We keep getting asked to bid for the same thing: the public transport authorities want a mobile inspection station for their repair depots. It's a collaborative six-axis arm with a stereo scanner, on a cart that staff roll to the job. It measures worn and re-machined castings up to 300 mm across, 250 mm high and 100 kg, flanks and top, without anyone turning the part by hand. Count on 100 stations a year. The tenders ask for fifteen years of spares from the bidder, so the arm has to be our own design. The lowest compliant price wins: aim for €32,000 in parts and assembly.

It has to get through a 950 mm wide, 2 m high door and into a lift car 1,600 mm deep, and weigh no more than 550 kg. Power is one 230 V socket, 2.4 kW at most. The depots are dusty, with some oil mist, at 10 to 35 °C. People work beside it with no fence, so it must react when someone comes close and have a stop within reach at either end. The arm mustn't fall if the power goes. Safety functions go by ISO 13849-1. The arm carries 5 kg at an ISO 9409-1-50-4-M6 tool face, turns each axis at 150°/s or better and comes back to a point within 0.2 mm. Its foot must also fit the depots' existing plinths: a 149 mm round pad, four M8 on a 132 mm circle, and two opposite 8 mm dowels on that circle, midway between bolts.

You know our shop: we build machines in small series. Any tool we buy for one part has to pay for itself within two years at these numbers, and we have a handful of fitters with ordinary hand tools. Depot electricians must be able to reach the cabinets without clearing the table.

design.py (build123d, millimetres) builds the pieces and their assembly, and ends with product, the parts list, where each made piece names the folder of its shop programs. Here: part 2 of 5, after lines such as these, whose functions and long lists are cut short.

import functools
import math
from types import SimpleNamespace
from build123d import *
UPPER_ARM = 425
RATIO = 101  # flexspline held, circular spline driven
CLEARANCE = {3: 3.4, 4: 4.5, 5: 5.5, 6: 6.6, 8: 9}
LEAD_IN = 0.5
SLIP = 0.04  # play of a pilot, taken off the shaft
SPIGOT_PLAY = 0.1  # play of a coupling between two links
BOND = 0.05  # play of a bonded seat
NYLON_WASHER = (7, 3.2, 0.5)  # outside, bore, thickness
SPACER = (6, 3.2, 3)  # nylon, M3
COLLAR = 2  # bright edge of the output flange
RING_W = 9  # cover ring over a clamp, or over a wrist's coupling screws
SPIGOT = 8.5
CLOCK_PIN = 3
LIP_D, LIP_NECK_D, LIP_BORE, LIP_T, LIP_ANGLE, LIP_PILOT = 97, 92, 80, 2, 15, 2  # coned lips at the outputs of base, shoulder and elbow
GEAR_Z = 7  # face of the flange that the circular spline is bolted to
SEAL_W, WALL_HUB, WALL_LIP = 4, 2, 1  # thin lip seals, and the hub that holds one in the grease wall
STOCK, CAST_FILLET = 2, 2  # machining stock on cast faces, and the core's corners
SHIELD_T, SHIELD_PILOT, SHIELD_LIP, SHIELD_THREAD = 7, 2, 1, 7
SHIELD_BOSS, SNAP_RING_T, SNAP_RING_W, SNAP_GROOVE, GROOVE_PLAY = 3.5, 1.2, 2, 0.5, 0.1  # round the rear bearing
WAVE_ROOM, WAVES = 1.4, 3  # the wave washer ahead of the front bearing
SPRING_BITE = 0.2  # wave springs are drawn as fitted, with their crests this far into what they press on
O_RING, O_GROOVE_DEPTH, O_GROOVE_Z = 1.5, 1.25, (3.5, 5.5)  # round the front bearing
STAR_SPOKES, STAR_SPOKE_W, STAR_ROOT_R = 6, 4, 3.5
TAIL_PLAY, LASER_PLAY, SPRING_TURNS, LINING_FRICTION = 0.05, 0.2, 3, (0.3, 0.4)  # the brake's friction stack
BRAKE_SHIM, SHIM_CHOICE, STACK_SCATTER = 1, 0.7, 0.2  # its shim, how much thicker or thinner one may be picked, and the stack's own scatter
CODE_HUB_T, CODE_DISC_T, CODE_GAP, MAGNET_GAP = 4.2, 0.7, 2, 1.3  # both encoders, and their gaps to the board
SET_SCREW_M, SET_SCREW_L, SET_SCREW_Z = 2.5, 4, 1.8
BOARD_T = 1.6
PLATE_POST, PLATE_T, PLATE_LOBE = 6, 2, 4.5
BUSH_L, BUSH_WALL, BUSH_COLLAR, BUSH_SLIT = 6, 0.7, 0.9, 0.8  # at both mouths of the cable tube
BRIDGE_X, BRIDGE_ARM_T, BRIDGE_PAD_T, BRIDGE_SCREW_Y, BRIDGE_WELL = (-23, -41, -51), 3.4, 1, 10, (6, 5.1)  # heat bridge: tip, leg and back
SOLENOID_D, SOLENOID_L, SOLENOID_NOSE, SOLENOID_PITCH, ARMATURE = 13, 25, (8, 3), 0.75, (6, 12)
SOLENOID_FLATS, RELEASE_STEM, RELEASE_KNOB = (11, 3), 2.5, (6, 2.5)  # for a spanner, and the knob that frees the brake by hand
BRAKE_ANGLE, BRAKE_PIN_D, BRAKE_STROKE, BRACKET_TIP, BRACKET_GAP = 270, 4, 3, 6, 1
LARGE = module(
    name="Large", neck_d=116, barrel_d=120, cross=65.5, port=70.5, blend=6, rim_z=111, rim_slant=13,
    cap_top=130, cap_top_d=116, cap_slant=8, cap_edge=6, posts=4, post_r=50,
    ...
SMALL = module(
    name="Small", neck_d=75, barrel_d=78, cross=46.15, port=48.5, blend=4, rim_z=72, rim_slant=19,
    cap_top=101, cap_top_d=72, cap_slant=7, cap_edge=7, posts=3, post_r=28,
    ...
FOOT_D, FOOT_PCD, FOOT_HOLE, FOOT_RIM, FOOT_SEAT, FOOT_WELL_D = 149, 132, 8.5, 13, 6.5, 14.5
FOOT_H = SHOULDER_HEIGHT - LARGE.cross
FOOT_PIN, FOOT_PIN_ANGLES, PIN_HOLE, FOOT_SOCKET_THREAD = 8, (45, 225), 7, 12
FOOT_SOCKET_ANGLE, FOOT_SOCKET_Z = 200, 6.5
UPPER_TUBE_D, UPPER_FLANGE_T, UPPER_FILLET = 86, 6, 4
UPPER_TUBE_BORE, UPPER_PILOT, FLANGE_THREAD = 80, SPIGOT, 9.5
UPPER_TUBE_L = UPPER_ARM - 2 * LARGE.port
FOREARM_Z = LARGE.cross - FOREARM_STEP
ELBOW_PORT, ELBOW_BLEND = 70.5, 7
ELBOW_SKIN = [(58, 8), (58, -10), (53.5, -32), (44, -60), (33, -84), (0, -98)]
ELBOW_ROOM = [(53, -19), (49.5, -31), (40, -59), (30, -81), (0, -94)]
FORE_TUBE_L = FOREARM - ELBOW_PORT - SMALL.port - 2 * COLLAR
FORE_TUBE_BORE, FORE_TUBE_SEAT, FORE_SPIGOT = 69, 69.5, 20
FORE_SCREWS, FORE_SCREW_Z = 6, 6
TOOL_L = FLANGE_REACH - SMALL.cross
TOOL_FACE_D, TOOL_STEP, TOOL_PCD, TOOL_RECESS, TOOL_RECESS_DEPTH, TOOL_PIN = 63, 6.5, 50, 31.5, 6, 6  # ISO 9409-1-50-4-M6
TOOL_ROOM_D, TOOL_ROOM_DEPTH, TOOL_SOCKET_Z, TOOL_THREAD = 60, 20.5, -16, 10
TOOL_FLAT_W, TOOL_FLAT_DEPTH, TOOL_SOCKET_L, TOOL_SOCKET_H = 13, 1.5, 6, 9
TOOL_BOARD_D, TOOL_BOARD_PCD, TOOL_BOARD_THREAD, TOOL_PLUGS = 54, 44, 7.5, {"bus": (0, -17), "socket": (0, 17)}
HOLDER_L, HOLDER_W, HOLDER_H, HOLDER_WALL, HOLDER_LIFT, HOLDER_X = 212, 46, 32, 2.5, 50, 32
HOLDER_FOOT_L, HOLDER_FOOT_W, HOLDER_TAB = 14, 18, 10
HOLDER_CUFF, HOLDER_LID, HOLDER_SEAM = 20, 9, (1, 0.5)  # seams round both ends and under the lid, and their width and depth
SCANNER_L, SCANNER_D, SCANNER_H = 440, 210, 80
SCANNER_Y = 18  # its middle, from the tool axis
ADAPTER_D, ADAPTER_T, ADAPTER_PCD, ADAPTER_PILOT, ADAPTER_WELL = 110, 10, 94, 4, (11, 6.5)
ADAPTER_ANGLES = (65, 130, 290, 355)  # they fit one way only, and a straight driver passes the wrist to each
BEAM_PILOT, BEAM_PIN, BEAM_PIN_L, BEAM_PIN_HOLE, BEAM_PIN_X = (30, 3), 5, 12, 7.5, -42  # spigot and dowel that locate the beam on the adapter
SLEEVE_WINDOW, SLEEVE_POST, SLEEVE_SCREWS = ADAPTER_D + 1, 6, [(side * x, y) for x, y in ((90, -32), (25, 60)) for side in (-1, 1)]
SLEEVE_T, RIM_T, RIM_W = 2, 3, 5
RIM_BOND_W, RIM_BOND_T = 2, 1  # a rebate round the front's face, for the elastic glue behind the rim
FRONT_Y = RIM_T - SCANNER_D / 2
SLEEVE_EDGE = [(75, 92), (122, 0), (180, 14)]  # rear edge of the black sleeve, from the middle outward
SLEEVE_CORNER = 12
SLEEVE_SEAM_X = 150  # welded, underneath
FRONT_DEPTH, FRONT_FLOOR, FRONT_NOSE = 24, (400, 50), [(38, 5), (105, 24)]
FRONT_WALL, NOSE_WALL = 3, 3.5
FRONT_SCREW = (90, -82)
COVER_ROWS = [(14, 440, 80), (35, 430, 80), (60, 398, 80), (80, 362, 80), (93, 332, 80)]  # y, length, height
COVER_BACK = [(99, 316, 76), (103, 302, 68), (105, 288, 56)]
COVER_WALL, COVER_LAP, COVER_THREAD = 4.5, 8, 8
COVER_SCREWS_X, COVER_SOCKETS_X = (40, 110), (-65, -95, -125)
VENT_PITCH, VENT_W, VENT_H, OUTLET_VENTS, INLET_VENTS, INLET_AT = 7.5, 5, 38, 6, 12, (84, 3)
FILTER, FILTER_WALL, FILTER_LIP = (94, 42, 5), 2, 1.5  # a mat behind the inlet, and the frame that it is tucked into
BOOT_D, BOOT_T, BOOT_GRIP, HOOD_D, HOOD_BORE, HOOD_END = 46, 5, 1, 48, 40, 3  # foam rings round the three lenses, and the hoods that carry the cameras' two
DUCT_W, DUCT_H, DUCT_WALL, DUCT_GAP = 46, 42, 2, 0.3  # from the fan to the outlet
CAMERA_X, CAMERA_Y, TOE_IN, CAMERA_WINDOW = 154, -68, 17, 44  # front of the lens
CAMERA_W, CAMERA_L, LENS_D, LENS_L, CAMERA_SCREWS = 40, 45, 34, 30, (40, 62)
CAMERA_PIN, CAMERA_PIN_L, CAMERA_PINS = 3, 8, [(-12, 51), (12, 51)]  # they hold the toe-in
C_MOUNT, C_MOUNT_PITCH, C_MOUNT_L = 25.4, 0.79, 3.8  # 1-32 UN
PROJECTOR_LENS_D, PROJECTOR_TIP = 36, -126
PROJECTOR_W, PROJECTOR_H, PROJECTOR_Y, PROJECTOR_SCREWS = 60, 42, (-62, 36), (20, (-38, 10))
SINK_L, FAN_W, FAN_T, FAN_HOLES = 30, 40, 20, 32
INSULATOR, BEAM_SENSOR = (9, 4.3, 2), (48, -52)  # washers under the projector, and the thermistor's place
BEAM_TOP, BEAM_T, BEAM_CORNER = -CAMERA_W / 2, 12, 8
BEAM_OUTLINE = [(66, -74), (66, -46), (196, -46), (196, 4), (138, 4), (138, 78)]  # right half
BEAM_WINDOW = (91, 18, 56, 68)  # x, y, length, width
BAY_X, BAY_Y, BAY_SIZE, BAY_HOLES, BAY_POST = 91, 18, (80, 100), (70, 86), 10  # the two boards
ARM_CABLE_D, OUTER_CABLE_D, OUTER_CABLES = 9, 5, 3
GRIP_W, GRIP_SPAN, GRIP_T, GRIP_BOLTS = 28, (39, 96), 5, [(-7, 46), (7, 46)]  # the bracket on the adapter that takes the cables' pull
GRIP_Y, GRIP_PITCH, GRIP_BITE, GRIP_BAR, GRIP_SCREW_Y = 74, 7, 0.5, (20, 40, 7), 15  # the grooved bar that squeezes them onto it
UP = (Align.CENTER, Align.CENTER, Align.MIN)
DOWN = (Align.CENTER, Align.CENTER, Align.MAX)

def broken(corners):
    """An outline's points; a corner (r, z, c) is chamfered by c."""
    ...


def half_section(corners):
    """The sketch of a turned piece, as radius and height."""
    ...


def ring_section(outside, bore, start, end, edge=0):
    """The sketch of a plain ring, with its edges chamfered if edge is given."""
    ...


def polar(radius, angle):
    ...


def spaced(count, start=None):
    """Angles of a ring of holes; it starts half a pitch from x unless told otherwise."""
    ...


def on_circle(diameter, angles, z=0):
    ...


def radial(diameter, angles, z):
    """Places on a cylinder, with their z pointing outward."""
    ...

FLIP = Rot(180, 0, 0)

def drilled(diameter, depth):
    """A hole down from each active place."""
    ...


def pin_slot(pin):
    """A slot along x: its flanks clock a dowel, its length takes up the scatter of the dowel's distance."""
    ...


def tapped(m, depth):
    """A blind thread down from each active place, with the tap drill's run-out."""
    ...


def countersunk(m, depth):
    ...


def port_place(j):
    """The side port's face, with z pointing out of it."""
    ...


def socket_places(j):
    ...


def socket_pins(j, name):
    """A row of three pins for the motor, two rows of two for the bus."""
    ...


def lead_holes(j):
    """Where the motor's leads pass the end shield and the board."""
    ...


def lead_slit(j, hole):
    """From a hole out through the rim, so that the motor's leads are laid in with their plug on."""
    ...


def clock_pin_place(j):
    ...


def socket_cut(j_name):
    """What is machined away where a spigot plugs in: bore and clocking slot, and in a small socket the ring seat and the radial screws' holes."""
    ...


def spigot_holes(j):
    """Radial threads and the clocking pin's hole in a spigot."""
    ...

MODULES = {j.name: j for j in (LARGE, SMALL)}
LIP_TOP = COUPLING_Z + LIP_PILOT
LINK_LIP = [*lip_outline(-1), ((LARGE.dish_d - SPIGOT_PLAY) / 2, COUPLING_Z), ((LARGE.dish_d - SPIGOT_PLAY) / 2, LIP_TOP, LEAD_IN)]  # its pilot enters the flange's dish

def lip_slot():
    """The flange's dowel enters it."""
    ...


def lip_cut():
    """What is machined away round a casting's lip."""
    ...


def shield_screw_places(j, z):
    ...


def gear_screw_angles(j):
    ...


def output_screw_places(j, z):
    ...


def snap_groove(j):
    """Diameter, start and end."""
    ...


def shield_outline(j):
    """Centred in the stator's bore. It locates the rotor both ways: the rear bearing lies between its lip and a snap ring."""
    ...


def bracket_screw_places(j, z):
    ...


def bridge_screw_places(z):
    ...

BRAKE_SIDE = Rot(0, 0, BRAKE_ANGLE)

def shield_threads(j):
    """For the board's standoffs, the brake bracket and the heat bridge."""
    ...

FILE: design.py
def end_shield(j):
    with BuildPart() as part:
        revolve(half_section(shield_outline(j)), Axis.Z)
        revolve(ring_section(j.winding_d, j.bearing_d + 2 * SHIELD_BOSS, j.shield_z - SHIELD_PILOT, j.recess_z), Axis.Z, mode=Mode.SUBTRACT)
        with Locations(*shield_screw_places(j, j.shield_top)):
            drilled(CLEARANCE[3], SHIELD_T)
        with Locations(*shield_threads(j)):
            drilled(3, SHIELD_T)
        with Locations(lead_holes(j)[0] + (0, 0, j.shield_top)):
            drilled(j.lead_hole + 1, SHIELD_T + SHIELD_PILOT)
        extrude(lead_slit(j, lead_holes(j)[0]), j.shield_top, mode=Mode.SUBTRACT)
    return part.part


def make_large_end_shield():
    return end_shield(LARGE)


def make_small_end_shield():
    return end_shield(SMALL)


# The brake's friction stack, from the rear bearing on: spring seat, shim, wave spring, plate, lining, star, lining, plate, circlip.
# It is fitted dry and tried, and the shim is picked until the star slips at 165 or 31 N m at the joint: over the peak torque, and with
# the gear driven backward at 70 % still under its momentary 284 or 54. The spring is soft: 0.1 mm of wear takes 3 or 5 % off.
def slip_torque(j, friction, extra):
    """N m at the joint, from both faces, with so much more squeeze than drawn."""
    return friction * (j.spring_force + j.spring_rate * extra) * (j.lining_d + j.lining_bore) / 2000 * RATIO


assert all(slip_torque(j, LINING_FRICTION[0], SHIM_CHOICE - STACK_SCATTER) > j.peak and slip_torque(j, LINING_FRICTION[1], STACK_SCATTER - SHIM_CHOICE) < j.slip_torque for j in MODULES.values())


def spring_seat_outline(j):
    """Its nose bears on the rear bearing's inner ring."""
    bore, nose, under = (j.journal + TAIL_PLAY) / 2, j.inner_ring_d / 2 - j.bearing_w / 10, j.shim_z - j.spring_seat_t
    return [(bore, j.rear_bearing_end), (nose, j.rear_bearing_end), (nose, under), (j.spring_d / 2, under), (j.spring_d / 2, j.shim_z, 0.2), (bore, j.shim_z)]


def spring_seat(j):
    with BuildPart() as part:
        revolve(half_section(spring_seat_outline(j)), Axis.Z)
    return part.part


def make_large_spring_seat():
    return spring_seat(LARGE)


def make_small_spring_seat():
    return spring_seat(SMALL)


def brake_plate_sketch(j):
    """It slides on the shaft's flats."""
    with BuildSketch() as bore:
        Circle((j.tail_d + LASER_PLAY) / 2)
        Rectangle(j.flats + LASER_PLAY, j.lining_d, mode=Mode.INTERSECT)
    with BuildSketch() as plate:
        Circle(j.lining_d / 2)
        add(bore.sketch, mode=Mode.SUBTRACT)
    return plate.sketch


def brake_plate(j):
    with BuildPart() as part:
        extrude(brake_plate_sketch(j), j.brake_plate_t)
    return part.part


def make_large_brake_plate():
    return brake_plate(LARGE)


def make_small_brake_plate():
    return brake_plate(SMALL)


def star_gap(j):
    """The corners of one gap between two spokes, which lies along x."""
    half, root = math.radians(180 / STAR_SPOKES), j.brake_r - BRAKE_PIN_D / 2 - 3
    flank = lambda x: (x, x * math.tan(half) - STAR_SPOKE_W / 2 / math.cos(half))
    inner, outer = flank(root), flank(j.star_d / 2 + 6)
    return [outer, inner, (inner[0], -inner[1]), (outer[0], -outer[1])]


def star_gap_sketch(j):
    with BuildSketch() as gap:
        Polygon(*star_gap(j), align=None)
        fillet(gap.vertices().group_by(Axis.X)[0], STAR_ROOT_R)
    return gap.sketch


def star_sketch(j):
    with BuildSketch() as star:
        Circle(j.star_d / 2)
        Circle((j.tail_d + LASER_PLAY) / 2, mode=Mode.SUBTRACT)
        with PolarLocations(0, STAR_SPOKES):
            add(star_gap_sketch(j), mode=Mode.SUBTRACT)
    return star.sketch


def brake_star(j):
    with BuildPart() as part:
        extrude(star_sketch(j), j.star_t)
    return part.part


def make_large_brake_star():
    return brake_star(LARGE)


def make_small_brake_star():
    return brake_star(SMALL)


def angle_section(j, tip, leg, back, under, top):
    """The sketch of a leg that stands on the end shield, with an arm that reaches toward the axis."""
    return half_section([(leg, j.shield_top), (back, j.shield_top), (back, top), (tip, top), (tip, under), (leg, under)])


def bracket_sizes(j):
    return j.brake_r - BRACKET_TIP, *j.bracket_leg, j.star_end + BRACKET_GAP, j.solenoid_z


def brake_bracket(j):
    """The solenoid's nose is screwed into it, and guides the pin to just above the star."""
    m, depth = SOLENOID_NOSE
    core = round(m - SOLENOID_PITCH, 1)
    with BuildPart() as part:
        extrude(angle_section(j, *bracket_sizes(j)), j.bracket_w / 2, both=True)
        with Locations((j.brake_r, 0, j.solenoid_z)):
            drilled(m, depth + 2)
            drilled(core, depth + 5)
            with Locations(Pos(0, 0, -depth - 5) * FLIP):  # the drill's point, which touches a small bracket's leg
                Cone(core / 2, 0, 0.3 * core, align=UP, mode=Mode.SUBTRACT)
        with Locations(*bracket_screw_places(j, j.solenoid_z)):
            drilled(CLEARANCE[3], j.solenoid_z - j.shield_top)
    return part.part


def make_large_brake_bracket():
    return brake_bracket(LARGE)


def make_small_brake_bracket():
    return brake_bracket(SMALL)


BRIDGE_W, BRIDGE_TOP = LARGE.pad[3], LARGE.pad_end + BRIDGE_ARM_T
BRIDGE_SIZES = (*BRIDGE_X, LARGE.pad_end, BRIDGE_TOP)


def make_heat_bridge():
    """In a large joint it takes the transistors' heat past the board, into end shield and housing."""
    with BuildPart() as part:
        extrude(angle_section(LARGE, *BRIDGE_SIZES), BRIDGE_W / 2, both=True)
        with Locations(*bridge_screw_places(BRIDGE_TOP)):
            drilled(*BRIDGE_WELL)
            drilled(CLEARANCE[3], BRIDGE_TOP - LARGE.shield_top)
    return part.part


def board_holes(j):
    """Diameter and place of each closed opening: cable tube, solenoid, standoffs."""
    return [(j.tube_d + 2, (0, 0)), (SOLENOID_D + 1, polar(j.brake_r, BRAKE_ANGLE)), *[(3.2, polar(j.post_r, angle)) for angle in j.post_angles]]


def board_outline(j):
    """Notched for the motor's leads and the heat bridge."""
    hole = lead_holes(j)[1]
    with BuildSketch() as outline:
        Circle(j.board_d / 2)
        with Locations(hole):
            Circle(j.lead_hole / 2, mode=Mode.SUBTRACT)
        add(lead_slit(j, hole), mode=Mode.SUBTRACT)
        if j.bridged:
            with Locations((BRIDGE_X[1] + 1, 0)):
                RectangleRounded(j.board_d / 2, BRIDGE_W + 2, 1.5, align=(Align.MAX, Align.CENTER), mode=Mode.SUBTRACT)
    return outline.sketch


def joint_board(j):
    with BuildPart() as part:
        with BuildSketch():
            add(board_outline(j))
            for diameter, place in board_holes(j):
                with Locations(place):
                    Circle(diameter / 2, mode=Mode.SUBTRACT)
        extrude(amount=BOARD_T)
        for name in ("tube", "port", "motor"):
            with Locations(*[Pos(0, 0, -j.board_z) * socket_places(j)[name] * Pos(*pin) for pin in socket_pins(j, name)]):
                drilled(j.pin_hole, BOARD_T)
    return part.part


def make_large_board():
    return joint_board(LARGE)


def make_small_board():
    return joint_board(SMALL)


def tube_bush_d(j):
    return j.tube_tip_d + 2


def plate_sketch(j, stock=0):
    """Square or three-cornered, with a round lug at each standoff, a notch for the solenoid, and a reamed seat for the cable tube's bush."""
    with BuildSketch() as plate:
        RegularPolygon(j.plate_flat, j.posts, major_radius=False, rotation=180 / j.posts)
        Circle(j.post_r, mode=Mode.INTERSECT)
        with Locations(*on_circle(2 * j.post_r, j.post_angles)):
            Circle(PLATE_LOBE)
        with Locations(*on_circle(2 * j.post_r, j.post_angles)):
            Circle(CLEARANCE[3] / 2, mode=Mode.SUBTRACT)
        with Locations(BRAKE_SIDE * Pos(j.brake_r + j.post_r / 2, 0)):
            SlotCenterToCenter(j.post_r, SOLENOID_D + 2, mode=Mode.SUBTRACT)
        Circle(tube_bush_d(j) / 2 - stock, mode=Mode.SUBTRACT)
    return plate.sketch


def heat_sink_plate(j):
    with BuildPart() as part:
        extrude(plate_sketch(j), PLATE_T)
    return part.part


def make_large_heat_sink_plate():
    return heat_sink_plate(LARGE)


def make_small_heat_sink_plate():
    return heat_sink_plate(SMALL)


# ---------------------------------------------------------------- bought parts of a joint
def revolved(section):
    with BuildPart() as part:
        revolve(section, Axis.Z)
    return part.part


def flexspline(j):
    """The hat: a thin toothed sleeve, a diaphragm and a bolted brim."""
    r, brim = j.pitch_d / 2 - 0.25, j.seat_z - j.brim_t
    with BuildPart() as part:
        revolve(half_section([(r - 0.5, GEAR_Z + 1), (r, GEAR_Z + 1), (r, brim + 0.5), (j.gear_pcd / 2 - 4, brim + 0.5), (j.gear_pcd / 2 - 4, brim), (j.gear_d / 2 - SLIP / 2, brim),
                              (j.gear_d / 2 - SLIP / 2, j.seat_z, 0.8), (j.gear_pcd / 2 - 4, j.seat_z), (j.gear_pcd / 2 - 4, brim + 1), (r - 0.5, brim + 1)]), Axis.Z)
        with Locations(*on_circle(j.gear_pcd, gear_screw_angles(j), j.seat_z)):
            drilled(j.gear_m + 0.5, j.brim_t)
    return part.part


def circular_spline(j):
    with BuildPart() as part:
        revolve(ring_section(j.spline_d - SLIP, j.pitch_d - 0.3, GEAR_Z, j.spline_end, LEAD_IN), Axis.Z)
        with Locations(*output_screw_places(j, j.spline_end)):
            drilled(CLEARANCE[j.gear_m], j.spline_w)
    return part.part


def wave_generator(j):
    """The cam with its thin ball bearing."""
    r, start = j.pitch_d / 2 - 0.8, GEAR_Z + 1
    with BuildPart() as part:
        revolve(ring_section(2 * r, j.cam_seat, start, j.spline_end, LEAD_IN), Axis.Z)
        for z in (start, j.spline_end):
            revolve(ring_section(2 * r - 0.05 * j.pitch_d, 2 * r - 0.2 * j.pitch_d, z - 1.2, z + 1.2), Axis.Z, mode=Mode.SUBTRACT)
    return part.part


def roller_track(j, play):
    """The vee of the crossed rollers, from the front to the rear."""
    r, z = j.spline_d / 2 + play, (j.spline_end + j.seat_z - j.brim_t) / 2
    return [(r, z - j.roller), (r + j.roller, z), (r, z + j.roller)]


def output_thread(j):
    return j.web_z + j.output_screw_l + 1.5 - j.spline_end


def output_bearing_inner(j):
    """The output screws draw flange and circular spline against it."""
    end = j.seat_z - j.brim_t - 0.5
    with BuildPart() as part:
        revolve(half_section([(j.pitch_d / 2 + 1, j.spline_end), (j.spline_d / 2, j.spline_end), *roller_track(j, 0), (j.spline_d / 2, end), (j.pitch_d / 2 + 1, end)]), Axis.Z)
        with Locations(*[place * FLIP for place in output_screw_places(j, j.spline_end)]):
            drilled(j.gear_m, output_thread(j))
    return part.part


def output_bearing_outer(j):
    end, r = j.seat_z - j.brim_t, (j.gear_d - SLIP) / 2
    with BuildPart() as part:
        revolve(half_section([(j.spline_d / 2 + 0.04, j.spline_end), *roller_track(j, 0.04), (j.spline_d / 2 + 0.04, end), (r, end), (r, j.spline_end)]), Axis.Z)
        with Locations(*on_circle(j.gear_pcd, gear_screw_angles(j), end)):
            drilled(j.gear_m + 0.5, end - j.spline_end)
    return part.part


def stator(j):
    """Eighteen slots in a laminated stack."""
    with BuildPart() as part:
        revolve(half_section([(j.gap_d / 2, j.stack_z), ((j.stator_d - BOND) / 2, j.stack_z, 0.3), ((j.stator_d - BOND) / 2, j.stack_z + j.stack), (j.gap_d / 2, j.stack_z + j.stack)]), Axis.Z)
        with Locations((0, 0, j.stack_z)):
            with PolarLocations((j.gap_d + j.winding_d) / 4 - 0.25, 18):
                Box((j.winding_d - j.gap_d) / 2 - 2.5, j.gap_d / 12, j.stack, align=UP, mode=Mode.SUBTRACT)
    return part.part


def windings(j):
    with BuildPart() as part:
        for start in (j.stack_z - j.end_turns, j.stack_z + j.stack):
            revolve(ring_section(j.winding_d - 2, j.gap_d + 1, start, start + j.end_turns, 0.4), Axis.Z)
        with Locations((0, 0, j.stack_z)):
            with PolarLocations((j.gap_d + j.winding_d) / 4 - 0.25, 18):
                Box((j.winding_d - j.gap_d) / 2 - 3, j.gap_d / 12 - 0.2, j.stack, align=UP)
    return part.part


def rotor(j):
    return revolved(ring_section(j.gap_d - 1.2, j.rotor_bore, j.stack_z, j.stack_z + j.stack, LEAD_IN))


def ball_track(j, play):
    """The row of balls, drawn as one ring."""
    with BuildPart() as track:
        with Locations((0, 0, j.bearing_w / 2)):
            Torus(j.inner_ring_d / 2, j.bearing_w / 7 + play)
    return track.part


def bearing_inner(j):
    with BuildPart() as part:
        revolve(ring_section(j.inner_ring_d, j.journal, 0, j.bearing_w, 0.3), Axis.Z)
        add(ball_track(j, 0))
    return part.part


def bearing_outer(j):
    with BuildPart() as part:
        revolve(ring_section(j.bearing_d, j.inner_ring_d + 0.06, 0, j.bearing_w, 0.3), Axis.Z)
        add(ball_track(j, 0.03), mode=Mode.SUBTRACT)
    return part.part


def lip_seal(shaft, bore):
    """A thin seal without a garter spring; the air is at z = 0, and its lip is drawn as it lies on the shaft."""
    r, out = shaft / 2, bore / 2
    return revolved(half_section([(r + 0.9, 0), (out, 0, 0.3), (out, SEAL_W, 0.3), (out - 1, SEAL_W), (out - 1, 1), (r + 1.5, 1), (r + 0.9, SEAL_W - 0.4), (r, SEAL_W - 1)]))


def wavy_ring(outside, bore, thickness, height):
    swing = (height - thickness) / 2
    with BuildPart() as wave:
        for k in range(9):
            with BuildSketch(Plane.XZ.rotated((0, 0, 360 / WAVES * k / 8))):
                with Locations(((outside + bore) / 4, swing * (1 - math.cos(math.pi * k / 4)) + thickness / 2)):
                    Rectangle((outside - bore) / 2, thickness)
        loft()
    with BuildPart() as part:
        with PolarLocations(0, WAVES):
            add(wave.part)
    return part.part


def wave_washer(j):
    """It preloads both rotor bearings. It is squeezed from its free 3 or 2.5 to 1.4, and drawn as fitted."""
    return wavy_ring(j.bearing_d - 0.4, j.wave_bore, j.wave_t, WAVE_ROOM + SPRING_BITE)


def brake_spring(j):
    """Three waved turns, crest on crest. It is squeezed from its free 6.6 or 4.4, and drawn as fitted, with closed turns."""
    lap = j.spring_t / 5
    high = (j.spring_room + 2 * SPRING_BITE + (SPRING_TURNS - 1) * lap) / SPRING_TURNS
    with BuildPart() as part:
        for k in range(SPRING_TURNS):
            shrink = 0.1 * (k % 2)
            with Locations(Pos(0, 0, k * (high - lap)) * Rot(0, 0, k * 180 / WAVES)):
                add(wavy_ring(j.spring_d - shrink, j.spring_bore + shrink, j.spring_t, high))
    return part.part


def brake_shim(j):
    return washer(j.spring_d, j.journal, BRAKE_SHIM)


def o_ring(j):
    """With the front bearing's own seals it shuts the reducer's grease off from the hollow shaft, and it keeps the sliding outer ring from creeping."""
    with BuildPart() as part:
        Torus((j.bearing_d + O_RING) / 2, O_RING / 2)
    return part.part


def friction_ring(j):
    return revolved(ring_section(j.lining_d, j.lining_bore, 0, j.lining_t))


def circlip(j):
    c, inner = j.circlip, j.circlip.groove / 2
    across = (c.gap + c.lug_w) / 2
    with BuildPart() as part:
        with BuildSketch():
            with Locations((0, 0.2 * c.back)):
                Circle(inner + 0.8 * c.back)
            with Locations(*[(side * across, -0.6 * inner) for side in (-1, 1)]):
                Rectangle(c.lug_w, inner + c.lug, align=(Align.CENTER, Align.MAX))
            Circle(inner + c.lug, mode=Mode.INTERSECT)
            Circle(inner, mode=Mode.SUBTRACT)
            Rectangle(c.gap, inner + 2 * c.lug, align=(Align.CENTER, Align.MAX), mode=Mode.SUBTRACT)
            with Locations(*[(side * across, -math.sqrt((inner + c.lug - c.hole) ** 2 - across ** 2)) for side in (-1, 1)]):
                Circle(c.hole / 2, mode=Mode.SUBTRACT)
        extrude(amount=c.t)
    return part.part


def snap_ring(j):
    groove, start, end = snap_groove(j)
    with BuildPart() as part:
        revolve(ring_section(groove, groove - 2 * SNAP_RING_W, end - SNAP_RING_T, end), Axis.Z, 335)
    return part.part


def set_screw_place(radius, z):
    """In an encoder's hub; a driver reaches it through the side port."""
    return radial(2 * radius, [0], z + SET_SCREW_Z)[0]


def motor_code_ring(j):
    """A reflective code disc on a hub, read optically; it has no field that could reach the output's chip."""
    bore, under = j.tail_d / 2 + SLIP / 2, j.shaft_end - CODE_DISC_T
    with BuildPart() as part:
        revolve(half_section([(bore, j.code_ring_z, 0.3), (j.code_hub_d / 2, j.code_ring_z), (j.code_hub_d / 2, under), (j.code_disc_d / 2, under), (j.code_disc_d / 2, j.shaft_end), (bore, j.shaft_end)]), Axis.Z)
        with Locations(set_screw_place(j.code_hub_d / 2, j.code_ring_z)):
            drilled(SET_SCREW_M, j.code_hub_d / 2)
    return part.part


def output_code_ring(j):
    """Two fine magnetic tracks, of 32 and 31 pole pairs, on the face of a steel hub."""
    with BuildPart() as part:
        revolve(ring_section(j.code_ring_d, j.tube_tip_d, j.output_ring_z, j.output_ring_z + CODE_HUB_T), Axis.Z)
        with Locations(set_screw_place(j.code_ring_d / 2, j.output_ring_z + CODE_DISC_T)):
            drilled(SET_SCREW_M, j.code_ring_d / 2)
    return part.part


def tube_bush(j):
    """A dry plain bearing for the cable tube's far end; its flange lies on z = 0."""
    bore, outside = (j.tube_tip_d + SLIP) / 2, tube_bush_d(j) / 2
    return revolved(half_section([(bore, -PLATE_T, 0.3), (outside, -PLATE_T, 0.3), (outside, 0), (outside + 3, 0), (outside + 3, 1), (bore, 1)]))


def cable_bush(hole, length=BUSH_L):
    """It keeps the wires off a hole's edge. It is slit, and goes round them once their plug has passed; its collar lies on z = 0."""
    outside, inside = hole / 2, hole / 2 - BUSH_WALL
    with BuildPart() as part:
        revolve(half_section([(inside, -length), (outside, -length, 0.3), (outside, 0), (outside + BUSH_COLLAR, 0), (outside + BUSH_COLLAR, 1, 0.3), (inside, 1, 0.6)]), Axis.Z)
        Box(hole, BUSH_SLIT, 2 * length + 2, align=(Align.MAX, Align.CENTER, Align.CENTER), mode=Mode.SUBTRACT)
    return part.part


def lead_bush(j):
    """It holds the motor's leads clear of the brake star."""
    return cable_bush(j.lead_hole + 1, j.shield_top - j.recess_z)


def make_cap_washer():
    """It seals the screw's hole in the cap."""
    return washer(*NYLON_WASHER)


def gap_pad(j):
    """Drawn as squeezed between the transistors and the heat bridge, or in a small joint the plate."""
    x, y, length, width = j.pad
    with BuildPart() as part:
        with Locations((x, y, j.pad_z)):
            Box(length, width, j.pad_end - j.pad_z, align=UP)
    return part.part


# The coil gets 48 V for 0.1 s (16 W, 880 ampere-turns) and pulls 0.9 N over the stroke when warm, against a spring of 0.4 N
# and a pin that weighs 0.05 N. A quarter of the voltage (1 W) then holds the pin in.
def make_brake_solenoid():
    """It stands on its threaded nose, and has two flats and its leads at the back, above board and plate."""
    with BuildPart() as part:
        Cylinder(SOLENOID_D / 2, SOLENOID_L, align=UP)
        Cylinder(SOLENOID_NOSE[0] / 2, SOLENOID_NOSE[1], align=DOWN)
        with Locations((0, 0, SOLENOID_L - 1)):
            drilled(ARMATURE[0], ARMATURE[1] + BRAKE_STROKE)
            drilled(BRAKE_PIN_D + 0.06, SOLENOID_L + SOLENOID_NOSE[1])
        with Locations((0, 0, SOLENOID_L)):
            drilled(RELEASE_STEM + 0.1, 1)
            with GridLocations(0, SOLENOID_FLATS[0] + 2, 1, 2):
                Box(SOLENOID_D, 2, SOLENOID_FLATS[1], align=DOWN, mode=Mode.SUBTRACT)
    return part.part


def make_brake_pin():
    """Pin, armature, and a stem with the knob that frees the joint while the power is off."""
    knob_z = SOLENOID_L + BRAKE_STROKE + 0.5
    with BuildPart() as part:
        with Locations((0, 0, SOLENOID_L - 1)):
            Cylinder(ARMATURE[0] / 2 - 0.03, ARMATURE[1], align=DOWN)
            Cylinder(BRAKE_PIN_D / 2, SOLENOID_L - 1 + SOLENOID_NOSE[1], align=DOWN)
        with Locations((0, 0, knob_z)):
            Cylinder(RELEASE_STEM / 2, knob_z - SOLENOID_L + 1, align=DOWN)
            Cylinder(RELEASE_KNOB[0] / 2, RELEASE_KNOB[1], align=UP)
    return part.part


def header(size):
    """A keyed socket on a board."""
    length, width, height, _ = size
    with BuildPart() as part:
        Box(length, width, height, align=UP)
        with Locations((0, 0, 2)):
            Box(length - 1.6, width - 1.6, height, align=UP, mode=Mode.SUBTRACT)
            with Locations((length / 4, width / 2 - 0.8, 0)):
                Box(1, 0.8, height, align=UP, mode=Mode.SUBTRACT)
    return part.part


def plug(size):
    length, width, height, mated = size
    with BuildPart() as part:
        with Locations((0, 0, 2)):
            Box(length - 1.7, width - 1.7, height - 2, align=UP)
            with Locations((length / 4, width / 2 - 0.8, 0)):
                Box(0.9, 0.7, height - 2, align=UP)
        with Locations((0, 0, height)):
            Box(length, width, mated - height, align=UP)
    return part.part


# ================================================================ foot, tubes, elbow and tool flange
FOOT_OUTLINE = [(LIP_BORE / 2, 0, LEAD_IN), (FOOT_D / 2, 0, LEAD_IN), (FOOT_D / 2, FOOT_RIM, 1), (LARGE.neck_d / 2, FOOT_RIM + 1), (LARGE.neck_d / 2, FOOT_H - RING_W),
                *[(r, FOOT_H + z, *c) for r, z, *c in LINK_LIP], (LIP_BORE / 2, FOOT_H + LIP_TOP)]
FOOT_SOCKET = radial(FOOT_D, [FOOT_SOCKET_ANGLE], FOOT_SOCKET_Z)[0]
FOOT_PIN_HOLE, FOOT_PIN_SLOT = (Rot(0, 0, angle) * Pos(FOOT_PCD / 2, 0) for angle in FOOT_PIN_ANGLES)


def make_foot():
    """Four M8 bolts on Ø132, in wells that run out at the rim, and a Ø8 hole and a slot in line with it for the two locating dowels."""
    with BuildPart() as part:
        revolve(half_section(FOOT_OUTLINE), Axis.Z)
        with Locations((0, 0, FOOT_H)):
            add(lip_slot(), mode=Mode.SUBTRACT)
        with BuildSketch(Plane.XY.offset(FOOT_SEAT)):
            with PolarLocations((FOOT_PCD + FOOT_WELL_D) / 2, 4):
                SlotCenterToCenter(FOOT_WELL_D, FOOT_WELL_D)
        extrude(amount=FOOT_RIM, mode=Mode.SUBTRACT)
        with Locations(*on_circle(FOOT_PCD, spaced(4, 0), FOOT_SEAT)):
            drilled(FOOT_HOLE, FOOT_SEAT)
        with Locations(FOOT_PIN_HOLE * FLIP):
            drilled(FOOT_PIN, PIN_HOLE)
        extrude(FOOT_PIN_SLOT * pin_slot(FOOT_PIN), PIN_HOLE, mode=Mode.SUBTRACT)
        with Locations(FOOT_SOCKET):
            drilled(10, FOOT_SOCKET_THREAD)
            drilled(8.5, (FOOT_D - LIP_BORE) / 2 + 1)
    return part.part


UPPER_END = [(UPPER_TUBE_BORE / 2, -UPPER_PILOT), ((LARGE.socket_d - SPIGOT_PLAY) / 2, -UPPER_PILOT, 0.8), ((LARGE.socket_d - SPIGOT_PLAY) / 2, 0),
             (LARGE.neck_d / 2, 0, LEAD_IN), (LARGE.neck_d / 2, UPPER_FLANGE_T, LEAD_IN), (UPPER_TUBE_D / 2, UPPER_FLANGE_T)]
HOLDER_SCREWS = [Pos(0, UPPER_TUBE_D / 2, HOLDER_X + z) * Rot(-90, 0, 0) for z in (HOLDER_TAB / 2 + 2, HOLDER_L - HOLDER_TAB / 2 - 2)]
UPPER_START = port_place(LARGE) * Rot(0, 0, -90)  # from the shoulder joint
UPPER_SPAN = Pos(UPPER_ARM, 0, 0) * Rot(0, 0, 180)  # from the shoulder joint to the elbow's
UPPER_PINS = [UPPER_START.inverse() * joint * port_place(LARGE) * clock_pin_place(LARGE) for joint in (Pos(0, 0, 0), UPPER_SPAN)]


def make_upper_arm_tube():
    far_end = [(r, UPPER_TUBE_L - z, *c) for r, z, *c in UPPER_END[::-1]]
    with BuildPart() as part:
        revolve(half_section(UPPER_END + far_end), Axis.Z)
        fillet([edge for edge in part.edges().filter_by(GeomType.CIRCLE) if math.isclose(edge.radius, UPPER_TUBE_D / 2)], UPPER_FILLET)
        for z in (UPPER_FLANGE_T, UPPER_TUBE_L):
            with Locations(*on_circle(LARGE.flange_pcd, spaced(LARGE.flange_screws, 0), z)):
                drilled(CLEARANCE[4], UPPER_FLANGE_T)
        with Locations(*HOLDER_SCREWS):
            drilled(3, 4)
        with Locations(*UPPER_PINS):
            drilled(CLOCK_PIN, (LARGE.socket_d - UPPER_TUBE_BORE) / 2 + 1)
    return part.part


def make_cable_holder():
    """A duct on two saddles; it lies along the upper arm, in the tube's coordinates. Cuffs, lid and trough are printed as one."""
    seam, depth = HOLDER_SEAM
    with BuildPart() as part:
        with BuildSketch(Plane.XY.offset(HOLDER_X)):
            with Locations((0, HOLDER_LIFT + HOLDER_H / 2)):
                RectangleRounded(HOLDER_W, HOLDER_H, 4)
        extrude(amount=HOLDER_L)
        with BuildSketch(Plane.XY.offset(HOLDER_X + HOLDER_CUFF), Plane.XY.offset(HOLDER_X + HOLDER_L - HOLDER_CUFF)):
            with Locations((0, HOLDER_LIFT + HOLDER_H / 2)):
                Rectangle(HOLDER_W + 2, HOLDER_H + 2)
                RectangleRounded(HOLDER_W - 2 * depth, HOLDER_H - 2 * depth, 4 - depth, mode=Mode.SUBTRACT)
        extrude(amount=seam / 2, both=True, mode=Mode.SUBTRACT)
        with Locations(*[(side * HOLDER_W / 2, HOLDER_LIFT + HOLDER_H - HOLDER_LID, HOLDER_X + HOLDER_L / 2) for side in (-1, 1)]):
            Box(2 * depth, seam, HOLDER_L - 2 * HOLDER_CUFF, mode=Mode.SUBTRACT)
        for z in (HOLDER_X, HOLDER_X + HOLDER_L - HOLDER_FOOT_L):
            with Locations((0, UPPER_TUBE_D / 2 - 3, z)):
                Box(HOLDER_FOOT_W, HOLDER_LIFT - UPPER_TUBE_D / 2 + 4, HOLDER_FOOT_L, align=(Align.CENTER, Align.MIN, Align.MIN))
        Cylinder(UPPER_TUBE_D / 2, UPPER_TUBE_L, align=UP, mode=Mode.SUBTRACT)
        with BuildSketch(Plane.XY.offset(HOLDER_X)):
            with Locations((0, HOLDER_LIFT + HOLDER_H / 2)):
                RectangleRounded(HOLDER_W - 2 * HOLDER_WALL, HOLDER_H - 2 * HOLDER_WALL, 2)
        extrude(amount=HOLDER_L, mode=Mode.SUBTRACT)
        with Locations(*[place * Pos(0, 0, HOLDER_LIFT + HOLDER_H - UPPER_TUBE_D / 2) for place in HOLDER_SCREWS]):
            drilled(6.5, HOLDER_H + 1)
            drilled(CLEARANCE[3], HOLDER_H + HOLDER_LIFT)
    return part.part


ELBOW_PORT_PLACE = Pos(ELBOW_PORT, 0, FOREARM_Z) * Rot(0, 90, 0) * Rot(0, 0, 90)


def bowl(points, first_way, closing):
    """The sketch of a bowl whose flank flows through the points to the axis."""
    with BuildSketch(Plane.XZ.rotated((0, 0, 180))) as section:
        with BuildLine():
            Spline(*points, tangents=[first_way, (-1, 0)])
            Polyline(points[-1], *closing, points[0])
        make_face()
    return section.sketch

@functools.cache
def elbow_skin():
    with BuildPart() as skin:
        revolve(bowl(ELBOW_SKIN, (0, -1), [(0, ELBOW_SKIN[0][1])]), Axis.Z)
        with Locations(ELBOW_PORT_PLACE * Pos(0, 0, 20)):
            Cylinder(SMALL.neck_d / 2, ELBOW_PORT + 20, rotation=(0, 0, -90), align=DOWN)
        fillet([edge for edge in skin.edges().filter_by(GeomType.BSPLINE) if edge.center().X > 1], ELBOW_BLEND)
    return skin.part


@functools.cache
def elbow_core():
    bore_r = LIP_BORE / 2
    with BuildPart() as core:
        revolve(bowl(ELBOW_ROOM, (-0.2, -1), [(0, 20), (bore_r, 20), (bore_r, -SPIGOT - 4)]), Axis.Z)
        with Locations(ELBOW_PORT_PLACE * Pos(0, 0, 20)):
            Cylinder(SMALL.socket_d / 2 - STOCK, ELBOW_PORT + 20, align=DOWN)
    return core.part


def make_elbow():
    """It turns the elbow joint's output into the forearm."""
    with BuildPart() as part:
        add(elbow_skin())
        split(bisect_by=Plane.XY, keep=Keep.BOTTOM)
        split(bisect_by=Plane.YZ.offset(ELBOW_PORT), keep=Keep.BOTTOM)
        add(elbow_core(), mode=Mode.SUBTRACT)
        add(lip_cut(), mode=Mode.SUBTRACT)
        with Locations(ELBOW_PORT_PLACE):
            add(socket_cut(SMALL.name), mode=Mode.SUBTRACT)
    return part.part


FORE_COUPLING_OUTLINE = [(SMALL.dish_d / 2, -SPIGOT, LEAD_IN), ((SMALL.socket_d - SPIGOT_PLAY) / 2, -SPIGOT, 0.8), ((SMALL.socket_d - SPIGOT_PLAY) / 2, 0), (SMALL.neck_d / 2, 0, 0.3), (SMALL.neck_d / 2, COLLAR, 0.3),
                         ((FORE_TUBE_SEAT - SPIGOT_PLAY) / 2, COLLAR), ((FORE_TUBE_SEAT - SPIGOT_PLAY) / 2, COLLAR + FORE_SPIGOT, 0.8), (SMALL.dish_d / 2, COLLAR + FORE_SPIGOT, LEAD_IN)]


def make_forearm_coupling():
    """A double spigot between the forearm tube and a small port. Epoxy carries the load into tube and elbow, and the screws clock it."""
    with BuildPart() as part:
        revolve(half_section(FORE_COUPLING_OUTLINE), Axis.Z)
        spigot_holes(SMALL)
        with Locations(*radial(FORE_TUBE_SEAT, spaced(FORE_SCREWS, 0), COLLAR + FORE_SCREW_Z)):
            drilled(3, (FORE_TUBE_SEAT - SMALL.dish_d) / 2 + 1)
    return part.part


FORE_END = [(FORE_TUBE_BORE / 2, FORE_SPIGOT + 1), (FORE_TUBE_SEAT / 2, FORE_SPIGOT + 0.5), (FORE_TUBE_SEAT / 2, 0, LEAD_IN), (SMALL.neck_d / 2, 0)]
FORE_TUBE_OUTLINE = FORE_END + [(r, FORE_TUBE_L - z, *c) for r, z, *c in FORE_END[::-1]]
FORE_TUBE_SCREWS = [place for z in (FORE_SCREW_Z, FORE_TUBE_L - FORE_SCREW_Z) for place in radial(SMALL.neck_d, spaced(FORE_SCREWS, 0), z)]


def make_forearm_tube():
    with BuildPart() as part:
        revolve(half_section(FORE_TUBE_OUTLINE), Axis.Z)
        with Locations(*FORE_TUBE_SCREWS):
            countersunk(3, 4)
    return part.part


TOOL_OUTLINE = [(0, -TOOL_L + TOOL_RECESS_DEPTH), (TOOL_RECESS / 2, -TOOL_L + TOOL_RECESS_DEPTH), (TOOL_RECESS / 2, -TOOL_L, LEAD_IN), (TOOL_FACE_D / 2, -TOOL_L, LEAD_IN),
                (TOOL_FACE_D / 2, -TOOL_L + TOOL_STEP), (SMALL.neck_d / 2, -TOOL_L + TOOL_STEP, 2), (SMALL.neck_d / 2, 0), (TOOL_ROOM_D / 2, 0), (TOOL_ROOM_D / 2, -TOOL_ROOM_DEPTH), (0, -TOOL_ROOM_DEPTH)]
TOOL_FACE = Pos(0, 0, -TOOL_L) * FLIP
TOOL_SOCKET = radial(SMALL.neck_d - 2 * TOOL_FLAT_DEPTH, [90], TOOL_SOCKET_Z)[0]
TOOL_BOARD_Z = SPACER[2] - TOOL_ROOM_DEPTH


def tool_board_screws(z):
    return on_circle(TOOL_BOARD_PCD, (0, 180), z)


def make_tool_flange():
    """ISO 9409-1-50-4-M6, with an M8 socket on a flat in its side."""
    with BuildPart() as part:
        revolve(half_section(TOOL_OUTLINE), Axis.Z)
        add(socket_cut(SMALL.name), mode=Mode.SUBTRACT)
        with Locations(TOOL_FACE):
            with Locations(*on_circle(TOOL_PCD, spaced(4))):
                tapped(6, TOOL_THREAD)
            with Locations((0, TOOL_PCD / 2)):
                drilled(TOOL_PIN, PIN_HOLE)
        with Locations(TOOL_SOCKET):
            Box(TOOL_FLAT_W, SMALL.neck_d, TOOL_FLAT_DEPTH + 1, align=UP, mode=Mode.SUBTRACT)
            drilled(8, (SMALL.neck_d - TOOL_ROOM_D) / 2 + 1)
        with Locations(*tool_board_screws(-TOOL_ROOM_DEPTH)):
            tapped(3, TOOL_BOARD_THREAD)
    return part.part


def make_tool_board():
    """A fused and switched 24 V for the tool, and its inputs and outputs."""
    with BuildPart() as part:
        with BuildSketch():
            Circle(TOOL_BOARD_D / 2)
            with Locations(*tool_board_screws(0)):
                Circle(1.6, mode=Mode.SUBTRACT)
        extrude(amount=BOARD_T)
    return part.part


def make_tool_cap():
    """It shuts the socket while no tool is plugged in."""
    return revolved(half_section([(4, 3), (5, 3, 0.3), (5, TOOL_SOCKET_H + 1.5, 0.6), (0, TOOL_SOCKET_H + 1.5), (0, TOOL_SOCKET_H), (4, TOOL_SOCKET_H)]))


# ================================================================ scanner
def stadium(y, length, height):
    """A section of the scanner, square to the way it looks."""
    with BuildSketch(Plane.XZ.offset(-y)) as section:
        SlotOverall(length, height)
    return section.sketch


def both_sides(half):
    """A plan that is symmetric about x = 0, from its right half."""
    return [*half, *[(-x, y) for x, y in half[::-1]]]


def sleeve_plan(grow=0):
    """The black sleeve seen from above."""
    with BuildSketch(Plane.XY.offset(-SCANNER_H)) as plan:
        Polygon(*both_sides([(SCANNER_L, FRONT_Y), (SCANNER_L, SLEEVE_EDGE[-1][1]), *SLEEVE_EDGE[::-1]]), align=None)
        fillet([corner for corner in plan.vertices() if abs(corner.X) < SLEEVE_SEAM_X], SLEEVE_CORNER)
        if grow:
            offset(amount=grow, kind=Kind.INTERSECTION)
    return plan.sketch


ADAPTER_SCREWS = [(x, y - SCANNER_Y) for x, y in (polar(ADAPTER_PCD / 2, angle) for angle in ADAPTER_ANGLES)]
FRONT_SCREWS = [(side * FRONT_SCREW[0], FRONT_SCREW[1]) for side in (-1, 1)]


def make_scanner_sleeve():
    with BuildPart() as part:
        extrude(stadium(FRONT_Y, SCANNER_L, SCANNER_H), SCANNER_D, dir=(0, 1, 0))
        extrude(stadium(FRONT_Y, SCANNER_L - 2 * SLEEVE_T, SCANNER_H - 2 * SLEEVE_T), SCANNER_D, dir=(0, 1, 0), mode=Mode.SUBTRACT)
        extrude(sleeve_plan(), 2 * SCANNER_H, dir=(0, 0, 1), mode=Mode.INTERSECT)
        with Locations((0, 0, SLEEVE_T - SCANNER_H / 2)):
            with Locations((0, -SCANNER_Y)):
                drilled(SLEEVE_WINDOW, SLEEVE_T)
            with Locations(*SLEEVE_SCREWS, *FRONT_SCREWS):
                drilled(CLEARANCE[3], SLEEVE_T)
    return part.part


def make_scanner_rim():
    with BuildPart() as part:
        with BuildSketch():
            SlotOverall(SCANNER_L, SCANNER_H)
            SlotOverall(SCANNER_L - 2 * RIM_W, SCANNER_H - 2 * RIM_W, mode=Mode.SUBTRACT)
        extrude(amount=RIM_T)
    return part.part


def camera_place(side):
    """The front of a lens, with y running back along its axis."""
    return Pos(side * CAMERA_X, CAMERA_Y) * Rot(0, 0, -side * TOE_IN)


BOOT_PLACES = [place * Rot(-90, 0, 0) for place in (*[camera_place(side) * Pos(0, HOOD_END) for side in (-1, 1)], Pos(0, FRONT_Y + FRONT_NOSE[0][1] + NOSE_WALL))]
FRONT_NEST = Rot(0, 0, 45) * Rot(-90, 0, 0)  # the front lies face up on the diagonal of the printer's chamber


def make_scanner_front():
    """A funnel toward each camera, and a raised nose round the projector. Behind each window a hood reaches round the lens."""
    fit, hoods = 2 * (SLEEVE_T + 0.25), BOOT_PLACES[:2]
    nose = lambda back: both_sides([(x, FRONT_Y + y + back) for x, y in [*FRONT_NOSE, (FRONT_NOSE[-1][0], FRONT_DEPTH + 10)]])
    with BuildPart() as funnel:
        loft([stadium(FRONT_Y, SCANNER_L - 2 * RIM_W, SCANNER_H - 2 * RIM_W), stadium(FRONT_Y + FRONT_DEPTH, *FRONT_FLOOR)], ruled=True)
        with BuildSketch():
            Polygon(*nose(0), align=None)
        extrude(amount=SCANNER_H, both=True, mode=Mode.SUBTRACT)
    with BuildPart() as front:
        extrude(stadium(FRONT_Y + RIM_BOND_T, SCANNER_L - fit, SCANNER_H - fit), FRONT_DEPTH + FRONT_WALL - RIM_BOND_T, dir=(0, 1, 0))
        extrude(stadium(FRONT_Y, SCANNER_L - fit - 2 * RIM_BOND_W, SCANNER_H - fit - 2 * RIM_BOND_W), RIM_BOND_T, dir=(0, 1, 0))
        with Locations(*hoods):
            Cylinder(HOOD_D / 2, 20, align=DOWN)
            drilled(HOOD_BORE, HOOD_END)
        add(funnel.part, mode=Mode.SUBTRACT)
        with BuildSketch():
            Polygon(*nose(NOSE_WALL), align=None)
        extrude(amount=FRONT_FLOOR[1] / 2 - 1, both=True, mode=Mode.SUBTRACT)
        with Locations(*[camera_place(side) * Rot(-90, 0, 0) for side in (-1, 1)]):
            drilled(CAMERA_WINDOW, 22)
        with Locations(Pos(0, FRONT_Y + FRONT_DEPTH) * Rot(-90, 0, 0)):
            drilled(HOOD_BORE, FRONT_DEPTH)
        with Locations(*[Pos(x, y, -SCANNER_H / 2) * FLIP for x, y in FRONT_SCREWS]):
            drilled(2.2, 11)
    with BuildPart() as part:
        add(front.part.moved(FRONT_NEST))
    return part.part


def boot(lens_d):
    """Closed-cell foam, stuck behind the front and stretched over a lens: no air passes the optics, and the front puts no load on them."""
    with BuildPart() as part:
        with BuildSketch():
            Circle(BOOT_D / 2)
            Circle(lens_d / 2 - BOOT_GRIP, mode=Mode.SUBTRACT)
        extrude(amount=BOOT_T)
    return part.part


def make_lens_boot():
    return boot(LENS_D)


def make_projector_boot():
    return boot(PROJECTOR_LENS_D)


def cover_body(inset):
    """Both rear covers as one body: tapering flanks and a rounded back."""
    back = [(y - inset * (k + 1) / len(COVER_BACK), length, height) for k, (y, length, height) in enumerate(COVER_BACK)]
    sections = lambda rows: [stadium(y, length - 2 * inset, height - 2 * inset) for y, length, height in rows]
    with BuildPart() as body:
        extrude(sections(COVER_ROWS[:1])[0], 30, dir=(0, -1, 0))
        loft(sections(COVER_ROWS))
        loft(sections([COVER_ROWS[-1], *back]))
    return body.part


BEAM_BACK = BEAM_OUTLINE[-1][1]
BEAM_MID = BEAM_TOP - BEAM_T / 2
COVER_SEAT = BEAM_BACK + 6
FAN_Y, FAN_Z = PROJECTOR_Y[1] + SINK_L, BEAM_TOP + 1 + FAN_W / 2


def vents(x, z, count):
    """A row of slots in the covers' back."""
    with BuildSketch(Plane.XZ.offset(-SCANNER_D / 2 - 1)) as slots:
        with Locations((x, z)):
            with GridLocations(VENT_PITCH, 0, count, 1):
                SlotOverall(VENT_H, VENT_W, rotation=90)
    return slots.sketch


@functools.cache
def cover_shell():
    """The covers before they are parted: a lap that slides into the sleeve, screw bosses, and the fan's duct with its outlet."""
    back = SCANNER_D / 2
    screws = [Pos(side * x, back, BEAM_MID) * Rot(-90, 0, 0) for x in COVER_SCREWS_X for side in (-1, 1)]
    with BuildPart() as under_sleeve:
        extrude(sleeve_plan(0.3), 2 * SCANNER_H, dir=(0, 0, 1))
        extrude(stadium(FRONT_Y - 1, SCANNER_L - 2 * SLEEVE_T - 0.5, SCANNER_H - 2 * SLEEVE_T - 0.5), SCANNER_D + 2, dir=(0, 1, 0), mode=Mode.SUBTRACT)
    with BuildPart() as shell:
        add(cover_body(0))
        add(cover_body(COVER_WALL), mode=Mode.SUBTRACT)
        add(under_sleeve.part, mode=Mode.SUBTRACT)
        extrude(sleeve_plan(-COVER_LAP), 2 * SCANNER_H, dir=(0, 0, 1), mode=Mode.SUBTRACT)
        with Locations(*screws):
            with Locations((0, 0, -3.5)):
                Cylinder(5.5, back - BEAM_BACK - 3.5, align=DOWN)
            drilled(6.5, back - COVER_SEAT)
            drilled(CLEARANCE[3], back - BEAM_BACK)
        with BuildSketch(Plane.XZ.offset(COVER_WALL / 2 - back)) as duct:
            with Locations((0, FAN_Z)):
                Rectangle(DUCT_W + 2 * DUCT_WALL, DUCT_H + 2 * DUCT_WALL)
                Rectangle(DUCT_W, DUCT_H, mode=Mode.SUBTRACT)
        extrude(duct.sketch, back - COVER_WALL / 2 - FAN_Y - FAN_T - DUCT_GAP)
        extrude(vents(0, FAN_Z, OUTLET_VENTS), COVER_WALL + 3, mode=Mode.SUBTRACT)
    return shell.part


COVER_SOCKETS = [Pos(x, SCANNER_D / 2, 6) * Rot(-90, 0, 0) for x in COVER_SOCKETS_X]


def make_left_rear_cover():
    with BuildPart() as part:
        add(cover_shell())
        split(bisect_by=Plane.YZ.offset(-0.15), keep=Keep.BOTTOM)
        with Locations(*COVER_SOCKETS):
            drilled(12.3, COVER_WALL + 2)
    return part.part


FILTER_PLACE = Pos(INLET_AT[0], SCANNER_D / 2 - COVER_WALL, INLET_AT[1]) * Rot(90, 0, 0)


def make_right_rear_cover():
    """All the cooling air comes in here, through the filter and over the processor."""
    length, width, thickness = FILTER
    with BuildPart() as part:
        add(cover_shell())
        split(bisect_by=Plane.YZ.offset(0.15), keep=Keep.TOP)
        with Locations(FILTER_PLACE):
            with Locations((0, 0, -1)):
                Box(length + 2 * FILTER_WALL, width + 2 * FILTER_WALL, 1 + thickness + FILTER_LIP, align=UP)
            Box(length, width, thickness, align=UP, mode=Mode.SUBTRACT)
            Box(length - 2 * FILTER_LIP, width - 2 * FILTER_LIP, thickness + FILTER_LIP, align=UP, mode=Mode.SUBTRACT)
        extrude(vents(*INLET_AT, INLET_VENTS), COVER_WALL + 3, mode=Mode.SUBTRACT)
    return part.part


def make_filter_mat():
    with BuildPart() as part:
        Box(*FILTER, align=UP)
    return part.part


CAMERA_SCREW_XY = [tuple((camera_place(side) * Pos(0, y)).position)[:2] for side in (-1, 1) for y in CAMERA_SCREWS]
ROUND_PINS, DIAMOND_PINS = ([camera_place(side) * Pos(x, y, BEAM_TOP - CAMERA_PIN_L / 2) for side in (-1, 1)] for x, y in CAMERA_PINS)
CAMERA_PIN_XY = [tuple(place.position)[:2] for place in ROUND_PINS + DIAMOND_PINS]
PROJECTOR_SCREW_XY = [(side * PROJECTOR_SCREWS[0], y) for side in (-1, 1) for y in PROJECTOR_SCREWS[1]]
BAY_HOLE_XY = [(sx * BAY_HOLES[0] / 2, sy * BAY_HOLES[1] / 2) for sx in (-1, 1) for sy in (-1, 1)]
BAY_POST_XY = [(side * BAY_X + x, BAY_Y + y) for side in (-1, 1) for x, y in BAY_HOLE_XY]
BEAM_FOOT = SLEEVE_T - SCANNER_H / 2
BEAM_PIN_XY = (BEAM_PIN_X, -SCANNER_Y)
PROJECTOR_Z = BEAM_TOP + INSULATOR[2]
BEAM_SCREW_SEATS = [(CAMERA_SCREW_XY, BEAM_TOP - 6), (PROJECTOR_SCREW_XY, PROJECTOR_Z - 6)]
BEAM_SCREWS = [Pos(x, y, z) * FLIP for places, z in BEAM_SCREW_SEATS for x, y in places]
BEAM_THREAD_XY = [*BAY_POST_XY, *SLEEVE_SCREWS, BEAM_SENSOR]
COVER_THREADS = [Pos(side * x, BEAM_BACK, BEAM_MID) * Rot(-90, 0, 0) for x in COVER_SCREWS_X for side in (-1, 1)]


def beam_sketch():
    with BuildSketch(Plane.XY.offset(BEAM_TOP)) as plan:
        Polygon(*both_sides(BEAM_OUTLINE), align=None)
        with Locations(*[(side * BEAM_WINDOW[0], BEAM_WINDOW[1]) for side in (-1, 1)]):
            Rectangle(*BEAM_WINDOW[2:], mode=Mode.SUBTRACT)
        fillet(plan.vertices(), BEAM_CORNER)
    return plan.sketch


def make_optical_beam():
    """It carries cameras, projector and boards, and stands on the adapter by a round boss."""
    with BuildPart() as part:
        extrude(beam_sketch(), BEAM_T, dir=(0, 0, -1))
        with Locations((0, -SCANNER_Y, BEAM_FOOT)):
            Cylinder(ADAPTER_D / 2, BEAM_TOP - BEAM_T - BEAM_FOOT, align=UP)
        with Locations((0, 0, BEAM_TOP)):
            with Locations(*CAMERA_SCREW_XY, *PROJECTOR_SCREW_XY):
                drilled(CLEARANCE[4], BEAM_TOP - BEAM_FOOT)
            with Locations(*ADAPTER_SCREWS):
                drilled(5, BEAM_TOP - BEAM_FOOT)
            with Locations(*BEAM_THREAD_XY):
                drilled(3, BEAM_T)
            with Locations(*CAMERA_PIN_XY):
                drilled(CAMERA_PIN, BEAM_T)
        extrude(Pos(*BEAM_PIN_XY, BEAM_FOOT) * pin_slot(BEAM_PIN), BEAM_PIN_HOLE, mode=Mode.SUBTRACT)
        with Locations(*BEAM_SCREWS):
            Cylinder(4, BEAM_TOP - BEAM_FOOT, align=UP, mode=Mode.SUBTRACT)
        with Locations(Pos(0, -SCANNER_Y, BEAM_FOOT) * FLIP):
            drilled(BEAM_PILOT[0], BEAM_PILOT[1] + 0.5)
            Cone(BEAM_PILOT[0] / 2, BEAM_PILOT[0] / 2 + LEAD_IN, LEAD_IN, align=DOWN, mode=Mode.SUBTRACT)
        with Locations(*COVER_THREADS):
            tapped(3, COVER_THREAD)
    return part.part


ADAPTER_OUTLINE = [(0, -ADAPTER_PILOT), ((TOOL_RECESS - SLIP) / 2, -ADAPTER_PILOT, LEAD_IN), ((TOOL_RECESS - SLIP) / 2, 0), (ADAPTER_D / 2, 0, LEAD_IN), (ADAPTER_D / 2, ADAPTER_T, LEAD_IN),
                   ((BEAM_PILOT[0] - SLIP) / 2, ADAPTER_T), ((BEAM_PILOT[0] - SLIP) / 2, ADAPTER_T + BEAM_PILOT[1], LEAD_IN), (0, ADAPTER_T + BEAM_PILOT[1])]


def make_scanner_adapter():
    """It mates with ISO 9409-1-50-4-M6, and meets the beam metal to metal through the sleeve's window."""
    with BuildPart() as part:
        revolve(half_section(ADAPTER_OUTLINE), Axis.Z)
        with Locations((0, 0, ADAPTER_T)):
            with Locations(*on_circle(TOOL_PCD, spaced(4))):
                drilled(*ADAPTER_WELL)
                drilled(CLEARANCE[6], ADAPTER_T)
            with Locations(*on_circle(ADAPTER_PCD, ADAPTER_ANGLES)):
                drilled(CLEARANCE[5], ADAPTER_T)
            with Locations((BEAM_PIN_X, 0)):
                drilled(BEAM_PIN, ADAPTER_T)
            with Locations((0, TOOL_PCD / 2)):
                drilled(TOOL_PIN, ADAPTER_T)
            with Locations(*GRIP_BOLTS):
                drilled(4, ADAPTER_T)
    return part.part


GRIP_SCREWS = [(0, GRIP_Y + side * GRIP_SCREW_Y) for side in (-1, 1)]


def grip_bracket_sketch():
    start, end = GRIP_SPAN
    with BuildSketch() as outline:
        with Locations((0, (start + end) / 2)):
            RectangleRounded(GRIP_W, end - start, 4)
    return outline.sketch


def make_grip_bracket():
    """The outer cables pull on it and on the adapter, and never on their plugs."""
    with BuildPart() as part:
        extrude(grip_bracket_sketch(), GRIP_T)
        with Locations((0, 0, GRIP_T)):
            with Locations(*GRIP_BOLTS):
                drilled(CLEARANCE[4], GRIP_T)
            with Locations(*GRIP_SCREWS):
                drilled(3, GRIP_T)
    return part.part


def make_grip_bar():
    """Its grooves are shallower than the cables, so that it squeezes their jackets as it comes down on the bracket."""
    length, width, height = GRIP_BAR
    with BuildPart() as part:
        with BuildSketch():
            RectangleRounded(length, width, 3)
            with GridLocations(0, 2 * GRIP_SCREW_Y, 1, 2):
                Circle(CLEARANCE[3] / 2, mode=Mode.SUBTRACT)
        extrude(amount=height)
        with BuildSketch(Plane.YZ):
            with GridLocations(GRIP_PITCH, 0, OUTER_CABLES, 1):
                SlotOverall(2 * (OUTER_CABLE_D - GRIP_BITE), OUTER_CABLE_D, rotation=90)
        extrude(amount=length, both=True, mode=Mode.SUBTRACT)
    return part.part


def bay_board():
    with BuildPart() as part:
        with BuildSketch():
            Rectangle(*BAY_SIZE)
            with Locations(*BAY_HOLE_XY):
                Circle(1.6, mode=Mode.SUBTRACT)
        extrude(amount=BOARD_T)
    return part.part


def make_scanner_board():
    """Supply, projector lamp switch and camera trigger."""
    return bay_board()


def make_processor_module():
    with BuildPart() as part:
        add(bay_board())
        with Locations((0, 0, BOARD_T)):
            Box(50, 50, 4, align=UP)
            with GridLocations(5, 0, 10, 1):
                Box(2, 50, 18, align=UP)
            with Locations((0, BAY_SIZE[1] / 2 - 10)):
                Box(52, 18, 13, align=UP)
    return part.part


def make_camera():
    with BuildPart() as part:
        with Locations((0, LENS_L)):
            Box(CAMERA_W, CAMERA_L, CAMERA_W, align=(Align.CENTER, Align.MIN, Align.CENTER))
        chamfer(part.edges().filter_by(Axis.Y), 3)
        with Locations(*[Pos(0, y, -CAMERA_W / 2) * FLIP for y in CAMERA_SCREWS]):
            drilled(4, 7)
        with Locations(*[Pos(x, y, -CAMERA_W / 2) * FLIP for x, y in CAMERA_PINS]):
            drilled(CAMERA_PIN + SLIP, CAMERA_PIN_L / 2 + 0.5)
        with Locations(Pos(0, LENS_L) * Rot(90, 0, 0)):
            drilled(C_MOUNT, C_MOUNT_L + 2)
    return part.part


def lens_barrel(diameter, length):
    """Along y from its front, with a recess for the front glass and two grip grooves."""
    with BuildPart() as part:
        with BuildSketch():
            Polygon(*broken([(0, 4), (diameter / 2 - 3, 4), (diameter / 2 - 3, 0), (diameter / 2, 0, 1), (diameter / 2, 10), (diameter / 2 - 1, 10), (diameter / 2 - 1, 12), (diameter / 2, 12),
                             (diameter / 2, 20), (diameter / 2 - 1, 20), (diameter / 2 - 1, 22), (diameter / 2, 22), (diameter / 2, length), (0, length)]), align=None)
        revolve(axis=Axis.Y)
    return part.part
